We build a milling machine whose slide is driven by a servo motor through a screw. We need a precision ball screw with its nut, ready to mount in our bearings.

1. Volume is 100 a year. It should cost no more than 9,000 dollars to make.
2. Slide travel is at least 1,600 mm, at up to 30 m/min.
3. Thrust averages 8 kN at 10 m/min for 20,000 hours, with peaks of 18 kN. A rare crash of 60 kN must do no damage.
4. The motor gives 110 Nm at the screw, which must be enough for the 18 kN peak.
5. Accuracy is ISO 3408-3 class T3, with no lost motion on reversal up to 18 kN.
6. The shaft is 2,741 mm long overall. Both ends have 40 h5 journals with M40x1.5 over the last 20 mm. The near journal is 50 mm long and takes two bearings 15 mm wide. The far one is 175 mm long and takes thrust bearings, a spacer and the drive pulley. Our bearings clamp both ends against tilting, and either end may take the thrust.
7. The first 500 mm inside the near shoulder passes through a machine wall. It must be round and free of grooves, 50 mm at most.
8. The slide has an 82 H7 bore, with 155 mm of room behind its seating face and 30 mm in front, toward the near end. Its bolts suit a DIN 69051-5 form B flange: 118 mm diameter, flats 92 mm apart, eight M10 on a 100 mm circle.
9. Our grease line needs an M8x1 port in the flange's rim, 30 degrees off the centre line. Chips and coolant mist get past the covers.
10. Mass is 45 kg at most, for two fitters to lift.
11. The maker is a general machine shop. It has no thread grinder, and can't cut a ball groove in a bar longer than about 2.4 m.

## Design

**Whirling sets the diameter, the motor sets the lead**

The shaft whirls most easily when the nut stands at the far end of its travel. From the near shoulder to the nut there are then 2,350 mm without support. With a 50 mm ball circle the groove's root is 42.4 mm in diameter. Clamped at the bearing and steadied by the nut, the critical speed is 60 × 15.4 / (2π × 2.35²) × (0.0424 / 4) × 5,120 = about 1,450 rpm. I allow 83% of that, 1,200 rpm.

A 40 mm ball circle would have a root of 32.4 mm and an allowed speed of about 915 rpm, too slow for 30 m/min at a 30 mm lead. A 63 mm circle would push the ball return out through an 82 mm nut. So the circle is 50 mm.

The lead lies between two limits. At 25 mm, 30 m/min takes 1,200 rpm, which leaves nothing in hand. At 40 mm, 18 kN takes 127 Nm at 90% efficiency, which is too much for the motor. At 30 mm the figures are 1,000 rpm and 95 Nm, plus up to 3 Nm of preload drag.

**Two starts, and one nut without backlash**

A 30 mm lead leaves room for a second groove midway between the turns of the first. Each start holds 7.5 mm balls over 3.76 turns of the nut, and at least 3.5 of those are fully loaded. I estimate the ratings at 96 kN dynamic and 196 kN static.

Preload can come from two nuts braced apart, or from slightly oversize balls in one nut. A second full set of tracks adds at least 113 mm behind the flange, where 140 of the 155 mm are already used. Splitting the present length would leave half the turns to take thrust each way. That cuts the dynamic rating to about 53 kN and the life to about 4,000 hours.

So there is one nut. Each groove is a gothic arch with two flanks of 4 mm radius that touch the ball at 45 degrees. Balls 0.004 mm larger than the track touch all four flanks. The preload is an estimated 7.7 kN, and the unloaded flanks let go at 2.83 × 7.7 = 21.8 kN, where the balls have their full oversize.

**Sending the balls back inside an 82 mm bore**

A return tube over the nut's outside would need a slot in the slide's bore. A short insert that drops each ball back one turn would have to cross the other start's groove. The balls therefore go back lengthwise through the nut's wall.

At each end of each circuit a deflector lifts the balls off along the helix's tangent. It turns them through 101 degrees, on a 6 mm radius, into an 8.1 mm bore whose centre is 34.3 mm from the axis. That leaves 1.4 mm of steel between bore and track, and 2.6 mm to the outside. The channel fades into the track within 40 degrees of turn, so the balls take up their load gradually. Each circuit holds 100 balls.

The deflectors are acetal, milled. A mould at, say, 15,000 dollars would add 150 dollars to every screw in the first year.

**A shaft longer than the shop can groove**

One piece would be 2,741 mm long, and the shop can groove about 2,400. The plain stretch that the machine wall needs allows a joint 600 mm from the near end. The grooved piece is then 2,321 mm long with its spigot.

A 10 mm cross pin would see 380 MPa of shear in a crash, and it doesn't centre the pieces. I use a shrink fit instead: a 34.09 h5 spigot, 180 mm long, in a 34 H5 socket, with ground faces butting. At the least interference, 0.061 mm after smoothing, the pressure is 96 MPa. Over 174 mm of contact, at a friction of 0.14, it holds about 250 kN. That is more than the nut's static rating, so the joint isn't the weak link. Heating the shank to 350 °C opens the socket by 0.135 mm, which clears the greatest interference of 0.09 mm.

**Hard tracks without a thread grinder**

Nothing here can correct a groove that moves in heat treatment. The grooved piece is therefore cut from bought hardened shaft steel. Its grooves are milled last, in the hard bar, and lapped. The hard layer must be ordered 6 mm deep, which the material entry doesn't say yet, because the 3 mm or so of a stock shaft would be cut through. That leaves over 2 mm under the groove's root. The shank has no tracks and is 42CrMo4.

The nut body is 31CrMoV9. It is turned, its tracks are chased right through, and its pockets are milled with 4.5 mm corners. It is then nitrided, which moves it less than quenching would. Its seat and flange are ground afterwards, and the tracks are polished.

**Closing the nut's ends**

A wiper at each end has two helical ribs that run in the shaft's grooves with about 0.15 mm of play. It is turned from acetal. Its rim lies under a C45 end ring, and the ring's screws pass through notches in the rim, which keeps the ribs in phase with the thread. The ring is 81.4 mm in diameter and passes through the slide's bore. Grease enters at the flange's rim, and a 3 mm drilling slanted by 12 degrees brings it beside the first loaded turn.

**Bought pieces and assembly**

The 200 balls, sixteen M3x16 countersunk screws and the port plug are stock items.

1. Shrink the shank on, keeping the ball thread cool. Straighten the shaft, then grind the shank's outside and journal.
2. Measure the grooves and choose the balls.
3. Lay balls in the nut's tracks, in grease, behind a loading sleeve. Fill the bores and bends.
4. Fit the deflectors, wipers and end rings, with thread lock on the screws, then the plug.
5. Screw the shaft in, far journal first, so that it pushes the sleeve out. The grooves run out over the far shoulder, and their 42.4 mm root clears the 40 mm journal.

**Check against the brief**

1. Cost: not costed, which must be done against the 9,000 dollars before release. Bought hardened bar, stock balls and unmoulded deflectors serve it. Milling hard grooves works against it, at an estimated 55 hours a shaft.
2. Travel: met, 1,779 mm. Speed: met by calculation, since 30 m/min is 69% of the critical speed with the ends clamped.
3. Life: to be tested. With preload the balls see 12.3 kN, so (96 / 12.3)³ = 475 million turns, or about 23,700 hours. Crash: to be tested on the tracks. With the nut at the far end and the near bearings taking the thrust, the shaft buckles at about 119 kN. The grooves cut away about a third of the face that the far bearing sits against. An estimated 266 mm² is left, which sees 226 MPa at 60 kN. Its hard steel bears over 1,000 MPa, so the face holds.
4. Torque: 98 of the motor's 110 Nm by calculation. The efficiency and drag are to be tested.
5. Accuracy: to be tested on the first shafts. Milled and lapped grooves are the main risk to class T3. Lost motion is missed at the loose end of the tolerance: the 0.003 mm allowed on the pitch diameter takes 0.001 mm off the balls' oversize. The preload then falls to about 4.9 kN, and the flanks let go at about 14 kN. That allowance must come down to about 0.001 mm.
6. Shaft length and journals: met, at 2,741 mm, with 40 h5 journals 50 and 175 mm long. The outer near bearing overhangs the thread relief by 3 mm, so the lock nut reaches it.
7. Stretch through the wall: met, over 550 mm free of grooves and 49 mm at most. It has one small step, from 48 to 49 mm, 90 mm inside the shoulder.
8. Slide: met, with 139.5 mm behind the seating face and 26 mm in front. The seat is 82 g6, and the flange is 118 mm across, 92 mm over its flats, with eight 11 mm holes on a 100 mm circle.
9. Port: met, M8x1 at 30 degrees. Sealing: to be tested. The wipers push chips off but hold no pressure, so the covers must keep flooding coolant away.
10. Mass: met, at about 41 of 45 kg. The sections give 36.6 kg of shaft and 4.1 kg of nut. The specified 38.5 kg is too low and must be raised to 41 kg before release.
11. Shop limits: met, with 2,321 mm to groove and no thread grinding.

The screw doesn't lock itself, so the motor or its brake must hold the slide.

design.py (build123d, millimetres) builds the pieces and their assembly, and ends with product, the parts list, where each made piece names the folder of its shop programs.

FILE: design.py
"""Ball screw 50 x 30: two right-hand starts, one flanged nut with end deflectors. Round pieces are built about z."""
from math import asin, atan, atan2, cos, degrees, hypot, pi, radians, sin, sqrt, tan

from build123d import *


# Ratings: 96 kN dynamic, 196 kN static, 20 kN of feed force at 90% efficiency
DYNAMIC, STATIC, FEED_FORCE, EFFICIENCY = 96000, 196000, 20000, 0.9

PITCH_R, LEAD, STARTS = 25, 30, (0, 180)
BALL_D, OVERSIZE, PRELOAD = 7.5, 0.004, 7700  # grade 10 balls of one lot, chosen so much larger than their track
ARCH_R, CONTACT = 4, 45  # gothic arch: radius of each flank, contact angle
NUT_LIP = 30  # beyond the balls' contact the nut's flanks run out straight, at this angle
ARCH_OFFSET = (ARCH_R - (BALL_D - OVERSIZE) / 2) * sin(radians(CONTACT))
ARCH_DEPTH = sqrt(ARCH_R**2 - ARCH_OFFSET**2) - ARCH_OFFSET
LEAD_ANGLE = atan(LEAD / (2 * pi * PITCH_R))

# Shaft, measured from its near end
LENGTH, SHAFT_D = 2741, 49
# The machine's lock nuts clamp a pair of 15 wide bearings on the near journal, and on the far one the thrust bearings,
# a spacer and the drive pulley, which grips by a locking ring
JOURNAL_D, NEAR_JOURNAL, FAR_JOURNAL = 40, 50, 175  # 40 h5
STEP_D, STEP_END = 48, 140
TIP, TIP_PITCH, TIP_CHAMFER = 20, 1.5, 1.2  # M40x1.5 at both ends, for precision lock nuts with radial locking screws
RELIEF_D, RELIEF = 37.6, 3  # behind each tip's thread
UNDERCUT_D, UNDERCUT = 39.4, 2  # wheel run-out at the bearing shoulders
GROOVE_FROM, RUN_OUT = 614, 15
LEAD_IN_D, LEAD_IN = 48, 1.5  # chamfer on which the nut goes on; inside it is the far bearing's hard, ground shoulder
CENTRE_D, CENTRE_DEPTH = 6.7, 5.8  # 60 degree centre holes, without their pilot holes
EDGE = 0.5
# No machine here cuts this groove on a bar of the full length, so the plain shank is shrunk on at 350 C and ground in place
JOINT_AT, SOCKET_D, SOCKET_DEPTH, SOCKET_CHAMFER = 600, 34, 185, 2
SOCKET_RELIEF_D, SOCKET_RELIEF = 34.4, 5  # wheel run-out at the socket's floor
SHRINK, SPIGOT_L, SPIGOT_FILLET, SPIGOT_LEAD_IN = 0.09, 180, 1.5, 4  # at its loosest the fit holds 250 kN or 4300 Nm
SPIGOT_D = SOCKET_D + SHRINK
SCREW_L = LENGTH - JOINT_AT
THREAD_END = SCREW_L - FAR_JOURNAL

# Nut, measured from its middle
NUT_L, NUT_D, NUT_BORE = 165.5, 82, 51
SEAT_D, SEAT_LEAD_IN = NUT_D - 0.012, 0.3  # 82 g6 at its upper limit, for a housing bored 82 H7
NUT_AT, NUT_TURN = 2065, -30  # where it stands on the shaft
RING_D, RING_L, RING_BORE, RING_EDGE = 81.4, 10, 65, 0.2  # the end ring passes freely through the housing's bore
BODY_END = NUT_L / 2 - RING_L
FLANGE_D, FLANGE_T, FLATS = 118, 16, 92  # shaped after DIN 69051-5 form B
BOLT_CIRCLE, BOLT_HOLE = 100, 11  # eight holes for M10
BOLT_ANGLES = [side + a - NUT_TURN for side in (90, 270) for a in (-45, -15, 15, 45)]
PORT_D, PORT_PITCH, PORT_THREAD, PORT_DRILLED = 8, 1, 11, 14
SEAT_Z, SEAT_R, PORT_Z = FLANGE_T - BODY_END, 0.8, FLANGE_T / 2 - BODY_END
OILWAY_D, OILWAY_SLANT, OILWAY_Z = 3, 12, PORT_Z - 1  # drilled aslant through the port, to open beside the first loaded turn
PLUG_L = 8  # the plug's 1:16 taper thread is drawn parallel

# Ball return: off the helix along its tangent, round a bend, back through the nut's wall
TURNS, REACH, BEND_R = 4, 23.5, 6
CHANNEL_D, CHANNEL_SIDE, RETURN_D, BALL_GAP = 8, 5.5, 8.1, 0.1
ENTRY_ANGLE, ENTRY_DROP = 40, 0.5  # the channel runs on into the track and fades out, so the balls take their load gradually
RETURN_R = hypot(PITCH_R, REACH)
RETURN_ANGLE = degrees(atan2(REACH, PITCH_R))
PICK_ANGLE = TURNS * 180 - RETURN_ANGLE  # where a ball leaves the helix
PICK_Z = PICK_ANGLE / 360 * LEAD
TANGENT = (REACH - BEND_R * (1 + sin(LEAD_ANGLE))) / cos(LEAD_ANGLE)
BEND_Z = TANGENT * sin(LEAD_ANGLE) - BEND_R * cos(LEAD_ANGLE)

# Deflector and its pocket, measured from the pick-up point's level
POCKET_R, POCKET_BACK, POCKET_ANGLE, POCKET_DEPTH = 39.5, 4.5, 78, 17.5
POCKET_CORNER, FLOOR_R = 4.5, 0.5
FLOOR = BODY_END - POCKET_DEPTH - PICK_Z
DEFLECTOR_H, DEFLECTOR_R, DEFLECTOR_PLAY = 11, 24.8, 0.05
TONGUE_R, TONGUE_TIP = 3.5, 8
DEFLECTOR_SCREW_R, DEFLECTOR_SCREW_ANGLES = 34, (10, 65)

# Wiper, a close labyrinth that holds no pressure, and the M3 screws that hold end rings and deflectors
WIPER_PLAY, RIM_D, RIM_T = 0.15, 78, 3  # the rim lies under the end ring
RECESS_D, RECESS = RIM_D + 2 * WIPER_PLAY, RIM_T + 0.1  # the rim floats in it, so the ring seats on steel
RIB_R = BALL_D / 2 - WIPER_PLAY
WIPER_BORE = SHAFT_D + 2 * WIPER_PLAY
RING_SCREW_R, RING_SCREW_ANGLES = 36.5, (55, 125, 235, 305)
M3, M3_PITCH, M3_L, M3_HEAD, M3_CLEAR, M3_THREAD, M3_DRILLED = 3, 0.5, 16, 6.72, 3.4, 7, 9

ENDS = (Location(), Rot(180, 0, 0))  # the nut is alike inside at both ends
POCKETS = [end * Rot(0, 0, start - RETURN_ANGLE) * Pos(0, 0, PICK_Z) for end in ENDS for start in STARTS]
RING_SCREWS = [Rot(0, 0, a) * Pos(RING_SCREW_R, 0) for a in RING_SCREW_ANGLES]
DEFLECTOR_SCREWS = [Rot(0, 0, a) * Pos(DEFLECTOR_SCREW_R, 0) for a in DEFLECTOR_SCREW_ANGLES]
HELIX_WAY = Vector(0, cos(LEAD_ANGLE), sin(LEAD_ANGLE))
ACROSS = Plane((PITCH_R, 0, 0), x_dir=(1, 0, 0), z_dir=HELIX_WAY)  # square to the helix; x points outward
UP = (Align.CENTER, Align.CENTER, Align.MIN)


def along_helix(angle, z=0):
    return Pos(0, 0, z + angle / 360 * LEAD) * Rot(0, 0, angle)


def arch(side, lip=0):
    """The groove's section: side is 1 in the nut, -1 in the shaft."""
    x, y = ARCH_R * sin(radians(lip)) - ARCH_OFFSET, ARCH_R * cos(radians(lip)) - ARCH_OFFSET
    mouth = [(0, y + x * tan(radians(lip)))] if lip else []
    with BuildSketch() as section:
        with BuildLine():
            RadiusArc((side * x, y), (side * ARCH_DEPTH, 0), side * ARCH_R)
            mirror(about=Plane.XZ)
            Polyline((side * x, y), *mouth, *((u, -v) for u, v in mouth), (side * x, -y))
        make_face()
    return ACROSS * section.face()


def swept(section, angle=360):
    """A section carried along the ball thread's helix."""
    with BuildPart() as turn:
        sweep(section, Edge.make_helix(LEAD, angle / 360 * LEAD, PITCH_R), is_frenet=True)
    return turn.part


def rib(radius, angle):
    with BuildSketch() as section:
        Circle(radius)
    return swept(ACROSS * section.face(), angle)


def return_path():
    """The ball's way from the pick-up point to the return bore."""
    with BuildLine() as path:
        tangent = Line((PITCH_R, 0, 0), Vector(PITCH_R, 0, 0) + HELIX_WAY * TANGENT)
        TangentArc(tangent @ 1, (PITCH_R, REACH, BEND_Z), tangent=HELIX_WAY)
    return path.wire()


def entry_path():
    """The channel's way from the pick-up point back into the loaded track."""
    end = along_helix(-ENTRY_ANGLE) * Pos(PITCH_R - ENTRY_DROP, 0)
    with BuildLine() as path:
        TangentArc((PITCH_R, 0, 0), end.position, tangent=-HELIX_WAY)
    return path.wire()


def pocket_outline(play=0):
    with BuildSketch() as outline:
        Circle(POCKET_R - play)
        split(bisect_by=Plane.XZ.offset(POCKET_BACK - play), keep=Keep.BOTTOM)
        split(bisect_by=Plane.XZ.rotated((0, 0, POCKET_ANGLE)).offset(play), keep=Keep.TOP)
        fillet(outline.vertices().sort_by_distance((0, 0, 0))[1:], POCKET_CORNER - play)
    return outline.sketch


def tapped(d, pitch, thread, drilled):
    """What drill and tap take out, from z = 0 downward."""
    core = (d - pitch) / 2
    with BuildPart() as hole:
        with BuildSketch(Plane.XZ):
            Polygon((0, 0), (0, -drilled - core * tan(radians(20))), (core, -drilled), (core, -thread), (d / 2, -thread), (d / 2, 0), align=None)
        revolve(axis=Axis.Z)
    return hole.part


def journal(length):
    """(r, z) from a shaft end inward: threaded tip, relief, bearing seat, undercut."""
    r = JOURNAL_D / 2
    return [(r - TIP_CHAMFER, 0), (r, TIP_CHAMFER), (r, TIP), (RELIEF_D / 2, TIP), (RELIEF_D / 2, TIP + RELIEF), (r - EDGE, TIP + RELIEF), (r, TIP + RELIEF + EDGE),
            (r, length - UNDERCUT), (UNDERCUT_D / 2, length - UNDERCUT), (UNDERCUT_D / 2, length)]


def shank_outline():
    return [*journal(NEAR_JOURNAL), (STEP_D / 2 - EDGE, NEAR_JOURNAL), (STEP_D / 2, NEAR_JOURNAL + EDGE), (STEP_D / 2, STEP_END - EDGE), (SHAFT_D / 2, STEP_END), (SHAFT_D / 2, JOINT_AT)]


def screw_outline():
    spigot = [(SPIGOT_D / 2 - EDGE, -SPIGOT_L), (SPIGOT_D / 2, SPIGOT_LEAD_IN - SPIGOT_L), (SPIGOT_D / 2, 0)]
    thread = [(SHAFT_D / 2, 0), (SHAFT_D / 2, THREAD_END - LEAD_IN), (LEAD_IN_D / 2, THREAD_END)]
    return spigot + thread + [(r, SCREW_L - z) for r, z in reversed(journal(FAR_JOURNAL))]


def make_shank():
    r, back = SOCKET_D / 2, JOINT_AT - SOCKET_DEPTH
    socket = [(r + SOCKET_CHAMFER, JOINT_AT), (r, JOINT_AT - SOCKET_CHAMFER), (r, back + SOCKET_RELIEF),
              (SOCKET_RELIEF_D / 2, back + SOCKET_RELIEF), (SOCKET_RELIEF_D / 2, back), (0, back)]
    with BuildPart() as shank:
        with BuildSketch(Plane.XZ):
            Polygon((0, CENTRE_DEPTH), (CENTRE_D / 2, 0), *shank_outline(), *socket, align=None)
        revolve(axis=Axis.Z)
    return shank.part


def make_screw_shaft():
    start = GROOVE_FROM - JOINT_AT
    phase = NUT_TURN - (NUT_AT - GROOVE_FROM) / LEAD * 360
    turn, run_out = swept(arch(-1)), Solid.extrude(arch(-1), -HELIX_WAY * RUN_OUT)
    groove = [run_out] + [Pos(0, 0, k * LEAD) * turn for k in range(int((THREAD_END - start + BALL_D) / LEAD) + 1)]
    with BuildPart() as screw:
        with BuildSketch(Plane.XZ) as half:
            Polygon((0, CENTRE_DEPTH - SPIGOT_L), (CENTRE_D / 2, -SPIGOT_L), *screw_outline(), (CENTRE_D / 2, SCREW_L), (0, SCREW_L - CENTRE_DEPTH), align=None)
            fillet(half.vertices().sort_by_distance((SPIGOT_D / 2, 0, 0))[0], SPIGOT_FILLET)
        revolve(axis=Axis.Z)
        add([Pos(0, 0, start) * Rot(0, 0, phase + a) * length for a in STARTS for length in groove], mode=Mode.SUBTRACT)
    return screw.part


def make_nut_body():
    turn, m3 = swept(arch(1, NUT_LIP)), tapped(M3, M3_PITCH, M3_THREAD, M3_DRILLED)
    with BuildPart() as pocket:
        with BuildSketch(Plane.XY.offset(FLOOR)):
            add(pocket_outline())
        extrude(amount=POCKET_DEPTH)
        fillet(pocket.edges().group_by(Axis.Z)[0], FLOOR_R)
        for path in (entry_path(), return_path()):  # the floor closes the inner side of the ball channel
            with BuildSketch(ACROSS):
                Circle(CHANNEL_D / 2)
            sweep(path=path)
        add([Pos(0, 0, FLOOR) * place * m3 for place in DEFLECTOR_SCREWS])
    with BuildPart() as nut:
        with BuildSketch(Plane.XY.offset(-BODY_END)):
            Circle(FLANGE_D / 2)
        extrude(amount=FLANGE_T)
        chamfer(nut.edges().filter_by(GeomType.CIRCLE), EDGE)
        Box(FLATS, 2 * FLANGE_D, NUT_L, rotation=(0, 0, -NUT_TURN), mode=Mode.INTERSECT)
        Cylinder(SEAT_D / 2, 2 * BODY_END)
        fillet(nut.edges(Select.NEW).filter_by(lambda e: abs(e.center().Z - SEAT_Z) < EDGE), SEAT_R)
        chamfer(nut.edges().sort_by(Axis.Z)[-1], SEAT_LEAD_IN)
        with Locations([Rot(0, 0, a) * Pos(BOLT_CIRCLE / 2, 0) for a in BOLT_ANGLES]):
            Hole(BOLT_HOLE / 2)
        Hole(NUT_BORE / 2)
        add([along_helix(360 * k + 90) * Rot(0, 0, a) * turn for a in STARTS for k in range(-3, 3)], mode=Mode.SUBTRACT)
        with PolarLocations(RETURN_R, len(STARTS)):
            Hole(RETURN_D / 2)
        add([place * pocket.part for place in POCKETS], mode=Mode.SUBTRACT)
        add([end * Pos(0, 0, BODY_END) * place * m3 for end in ENDS for place in RING_SCREWS], mode=Mode.SUBTRACT)
        with Locations(Location((0, FLANGE_D / 2, PORT_Z), (-90, 0, 0))):
            add(tapped(PORT_D, PORT_PITCH, PORT_THREAD, PORT_DRILLED), mode=Mode.SUBTRACT)
        with Locations(Location((0, FLANGE_D / 2, OILWAY_Z), (-90 - OILWAY_SLANT, 0, 0))):
            Hole(OILWAY_D / 2, FLANGE_D / 2)
    return nut.part


def make_deflector():
    with BuildPart() as blank:
        with BuildSketch(Plane.XY.offset(FLOOR)):
            add(pocket_outline(DEFLECTOR_PLAY))
        extrude(amount=DEFLECTOR_H)
        chamfer(blank.edges().group_by(Axis.Z)[0], FLOOR_R)
    with BuildPart() as tongue:  # reaches into the shaft's groove and lifts the balls out
        add(rib(TONGUE_R, 90))
        split(bisect_by=Plane.XZ.offset(-TONGUE_TIP), keep=Keep.BOTTOM)
        add(blank.part, mode=Mode.INTERSECT)
    with BuildPart() as deflector:
        add(blank.part)
        Cylinder(DEFLECTOR_R, 2 * DEFLECTOR_H, mode=Mode.SUBTRACT)
        add(tongue.part)
        with BuildSketch(ACROSS) as channel:  # open toward the pocket's floor
            Circle(CHANNEL_D / 2)
            Rectangle(CHANNEL_D, CHANNEL_SIDE, align=(Align.CENTER, Align.MIN))
        sweep(path=return_path(), mode=Mode.SUBTRACT)
        sweep(channel.sketch, entry_path(), mode=Mode.SUBTRACT)
        with Locations([Pos(0, 0, FLOOR + DEFLECTOR_H) * place for place in DEFLECTOR_SCREWS]):
            CounterSinkHole(M3_CLEAR / 2, M3_HEAD / 2, counter_sink_angle=90)
    return deflector.part


def make_end_ring():
    with BuildPart() as ring:
        Cylinder(RING_D / 2, RING_L, align=UP)
        chamfer(ring.edges().sort_by(Axis.Z)[-1], RING_EDGE)
        Hole(RING_BORE / 2)
        Cylinder(RECESS_D / 2, RECESS, align=UP, mode=Mode.SUBTRACT)
        with Locations([Pos(0, 0, RING_L) * place for place in RING_SCREWS]):
            CounterSinkHole(M3_CLEAR / 2, M3_HEAD / 2, counter_sink_angle=90)
    return ring.part


def make_wiper():
    first, span = (BODY_END - BALL_D) / LEAD * 360, (RING_L + 2 * BALL_D) / LEAD * 360
    with BuildPart() as wiper:
        Cylinder(RING_BORE / 2 - WIPER_PLAY, RING_L, align=UP)
        with BuildSketch():
            Circle(RIM_D / 2)
            with Locations([place * Pos(M3 / 2, 0) for place in RING_SCREWS]):  # the screws key it in phase with the thread
                SlotCenterToCenter(M3, M3_CLEAR, mode=Mode.SUBTRACT)
        extrude(amount=RIM_T)
        Hole(WIPER_BORE / 2)
        add([along_helix(first, -BODY_END) * Rot(0, 0, a) * rib(RIB_R, span) for a in STARTS])
        Cylinder(RIM_D, RING_L, align=UP, mode=Mode.INTERSECT)
    return wiper.part


def make_ball():
    with BuildPart() as ball:
        Sphere(BALL_D / 2)
    return ball.part


def make_countersunk_screw():
    with BuildPart() as screw:
        with BuildSketch(Plane.XZ):
            Polygon((0, 0), (0, -M3_L), (M3 / 2 - 0.3, -M3_L), (M3 / 2, 0.3 - M3_L), (M3 / 2, (M3 - M3_HEAD) / 2), (M3_HEAD / 2, 0), align=None)
        revolve(axis=Axis.Z)
        with BuildSketch():
            RegularPolygon(1, 6, major_radius=False)
        extrude(amount=-1.3, mode=Mode.SUBTRACT)
    return screw.part


def make_port_plug():
    with BuildPart() as plug:
        with BuildSketch(Plane.XZ):
            Polygon((0, 0), (0, -PLUG_L), (PORT_D / 2 - 0.6, -PLUG_L), (PORT_D / 2, 0.6 - PLUG_L), (PORT_D / 2, 0), align=None)
        revolve(axis=Axis.Z)
        with BuildSketch():
            RegularPolygon(PORT_D / 4, 6, major_radius=False)
        extrude(amount=-0.4 * PLUG_L, mode=Mode.SUBTRACT)
    return plug.part


def ball_centres():
    """One circuit, seen from the nut's middle: balls in half of the groove, in one bend, and in the whole return bore."""
    pitch = BALL_D + BALL_GAP
    step = 2 * degrees(asin(pitch * cos(LEAD_ANGLE) / 2 / PITCH_R))
    groove = [(along_helix(step * (k + 0.5)) * Pos(PITCH_R, 0)).position for k in range(int(PICK_ANGLE / step + 0.5))]
    bend = [groove[-1]]
    for point in (POCKETS[0] * return_path()).positions([k / 2000 for k in range(2001)]):
        if (point - bend[-1]).length >= pitch:
            bend.append(point)
    last = bend[-1].Z - sqrt(pitch**2 - (bend[-1].X - RETURN_R) ** 2 - bend[-1].Y ** 2)
    gaps = int(2 * last / BALL_D)
    return groove, bend[1:], [Vector(RETURN_R, 0, last * (2 * k / gaps - 1)) for k in range(gaps + 1)]


if __name__ == "__main__":
    AXIS_Z = FLATS / 2
    SHAFT = Location((0, 0, AXIS_Z), (0, 90, 0))
    NUT = SHAFT * Pos(0, 0, NUT_AT) * Rot(0, 0, NUT_TURN)
    FACES = [NUT * end * Pos(0, 0, BODY_END) for end in ENDS]
    in_groove, in_bend, in_bore = ball_centres()
    groove, bend, bore = ([NUT * end * Rot(0, 0, a) * Pos(c) for end in ends for c in centres for a in STARTS]
                          for centres, ends in ((in_groove, ENDS), (in_bend[::-1], ENDS), (in_bore, ENDS[:1])))
    ball, screw, deflector, wiper, ring = make_ball(), make_countersunk_screw(), make_deflector(), make_wiper(), make_end_ring()
    assembly = Compound(children=[
        SHAFT * Pos(0, 0, JOINT_AT) * make_screw_shaft(),  # Screw shaft-1
        SHAFT * make_shank(),  # Shank-1
        NUT * make_nut_body(),  # Nut body-1
        *[place * ball for place in groove + bore + bend],  # Ball
        *[NUT * place * deflector for place in POCKETS],  # Deflector
        *[NUT * place * Pos(0, 0, FLOOR + DEFLECTOR_H) * at * screw for place in POCKETS for at in DEFLECTOR_SCREWS],  # Deflector screw, thread lock
        *[face * wiper for face in FACES],  # Wiper
        *[face * ring for face in FACES],  # End ring
        *[face * Pos(0, 0, RING_L) * at * screw for face in FACES for at in RING_SCREWS],  # Ring screw, thread lock
        NUT * Location((0, FLANGE_D / 2 - EDGE, PORT_Z), (-90, 0, 0)) * make_port_plug(),  # Port plug-1
    ])

    def copies(name, first, last):
        return [f"{name}-{n}" for n in range(first, last + 1)]

    balls = copies("Ball", 1, len(groove + bore + bend))
    order = [{"put": ["Nut body-1"]}]  # the balls are laid in grease behind a loading sleeve, which the shaft pushes out; the sleeve is left out
    order += [{"put": [name], "path": [[0, -place.position.Y / 2, (AXIS_Z - place.position.Z) / 2], [NUT_L, 0, 0]]} for name, place in zip(balls, groove)]
    order += [{"put": balls[k:k + 2], "from": [1 if k < len(balls) - len(bend) / 2 else -1, 0, 0], "travel": NUT_L} for k in range(len(groove), len(balls), 2)]
    for end, way in enumerate(([1, 0, 0], [-1, 0, 0])):
        order += [{"put": copies(name, end * n + 1, (end + 1) * n), "from": way, "travel": 40}
                  for name, n in (("Deflector", 2), ("Deflector screw, thread lock", 4), ("Wiper", 1), ("End ring", 1), ("Ring screw, thread lock", 4))]
    order += [{"put": ["Port plug-1"], "from": list((NUT * Pos(0, 1, 0)).position - NUT.position), "travel": 15},
              {"group": "shaft", "steps": [{"put": ["Screw shaft-1"]}, {"put": ["Shank-1"], "from": [-1, 0, 0], "travel": SOCKET_DEPTH}]},
              {"put": ["@shaft"], "from": [-1, 0, 0], "travel": LENGTH - NUT_AT + NUT_L, "lead": LEAD, "at": [0, 0, AXIS_Z]}]
    back, forth = GROOVE_FROM + NUT_L / 2 + BALL_D - NUT_AT, JOINT_AT + THREAD_END - NUT_L / 2 - NUT_AT
    lever = LEAD / (2 * pi * EFFICIENCY)  # N mm of torque for each N of thrust
    socket, far_seat = [SOCKET_D / 2, 0, JOINT_AT - SPIGOT_L / 2], [JOURNAL_D / 2, 0, SCREW_L - FAR_JOURNAL / 2]
    true_seat = {"size": "h5", "position": 0.025, "ra": 0.4}
    product = {
        "name": "Ball screw 50 x 30 with flanged nut", "yearly": 100, "part_of": "machine tool feed axis",
        "pieces": {
            "Screw shaft": {"folder": "screw_shaft", "material": "hardened shaft steel", "finish": "bright steel"},
            "Shank": {"folder": "shank", "material": "alloy steel 42CrMo4", "finish": "bright steel"},
            "Nut body": {"folder": "nut_body", "material": "nitriding steel 31CrMoV9", "finish": "bright steel"},
            "Deflector": {"folder": "deflector", "material": "acetal (POM)", "finish": "black plastic"},
            "Wiper": {"folder": "wiper", "material": "acetal (POM)", "finish": "#20205c plastic"},
            "End ring": {"folder": "end_ring", "material": "steel C45", "finish": "bright steel"},
            "Ball": {"bought": "BALL 7.5"},
            "Deflector screw, thread lock": {"bought": "ISO10642 M3x16", "finish": "zinc steel"},
            "Ring screw, thread lock": {"bought": "ISO10642 M3x16", "finish": "zinc steel"},
            "Port plug": {"bought": "taper screw plug DIN906 M8x1, steel, hexagon socket 4", "material": "mild steel S235", "finish": "blackened steel", "grams": 2.5,
                          "threads": [{"male": True, "d": PORT_D, "pitch": PORT_PITCH, "taper": "1:16", "from": [0, 0, 0], "to": [0, 0, -PLUG_L]}]}},
        "bodies": {"shaft": ["Screw shaft-1", "Shank-1"],
                   "nut": ["Nut body-1", "Port plug-1", *balls, *copies("Deflector", 1, 4), *copies("Deflector screw, thread lock", 1, 8),
                           *copies("Wiper", 1, 2), *copies("End ring", 1, 2), *copies("Ring screw, thread lock", 1, 8)]},
        "joins": [["Shank-1", "Screw shaft-1", "press"]],
        # There are no stops: the machine's limit switches end the stroke, and the nut comes off at the far end only
        "joints": [{"name": "feed", "type": "screw", "on": "shaft", "moves": "nut", "at": [NUT_AT, 0, AXIS_Z], "axis": [1, 0, 0], "pitch": LEAD,
                    "range": [back / LEAD * 360, forth / LEAD * 360], "comes_out": True}],
        "order": order,
        "show": [{"move": {"feed": back / LEAD * 300}, "seconds": 3}, {"move": {"feed": 0}, "seconds": 3}],
        "stands": False, "mounted": ["Screw shaft-1", "Shank-1"],
        "tolerances": {
            "Shank": {"general": "ISO 2768-mK", "datums": [[SHAFT_D / 2 - 2, 0, JOINT_AT], socket],
                      "features": [{"at": socket, "size": "H5", "ra": 0.4}, {"at": [JOURNAL_D / 2, 0, NEAR_JOURNAL - 10], **true_seat}]},
            "Screw shaft": {"general": "ISO 2768-mK", "datums": [[JOURNAL_D / 2 + EDGE, 0, THREAD_END], far_seat],
                            "features": [{"at": far_seat, "size": "h5", "ra": 0.4}, {"at": [SPIGOT_D / 2, 0, -SPIGOT_L / 2], **true_seat}]},
            "Nut body": {"general": "ISO 2768-mK", "datums": [[0, FLANGE_D / 2 - 2, SEAT_Z], [SEAT_D / 2, 0, 0], list((Rot(0, 0, -NUT_TURN) * Pos(FLATS / 2, 0, PORT_Z)).position)],
                         "features": [{"at": [SEAT_D / 2, 0, 0], "size": "h6", "ra": 0.8}, *({"at": [x, 0, 0], "position": 0.2} for x in (RETURN_R, -RETURN_R))]},
            "End ring": {"general": "ISO 2768-fH", "features": [{"at": [RING_D / 2, 0, RING_L / 2], "size": "h10"}]}},
        "spec": {"size": [LENGTH, FLANGE_D, FLATS], "grams": 38500, "rpm": 1200,
                 # What each screw is inspected to; run-outs are taken from the ball tracks
                 "ball_thread": {"class": "ISO 3408-3 T3", "lead_variation_in_300": 0.012, "start_spacing": 0.004, "pitch_diameter_variation": 0.003, "ra": 0.2,
                                 "preload_newtons": PRELOAD, "drag_newton_metres": [1.2, 3],
                                 "run_out": {"shaft": 0.1, "journals": 0.015, "shoulders": 0.005, "nut seat": 0.015, "flange": 0.015}},
                 "mates": [["Shank-1", "KM 8 thread"], ["Screw shaft-1", "KM 8 thread"], ["Shank-1", "shaft seat 7008"], ["Screw shaft-1", "shaft seat 7008"],
                           ["Screw shaft-1", "locking shaft 40"], ["Nut body-1", "PCD 100"], ["Nut body-1", "M8x1"]],
                 # The machine's motor turns the shaft, and the stroke is given in degrees of the one joint
                 "work": [{"drive": "feed", "by": "motor", "out": "feed", "travel": (forth - back) / LEAD * 360, "rated": FEED_FORCE * lever}],
                 "loads": [{"on": "Nut body-1", "newtons": STATIC, "way": [1, 0, 0]}, {"joint": "feed", "newton_metres": DYNAMIC * lever / 1000}]},
    }
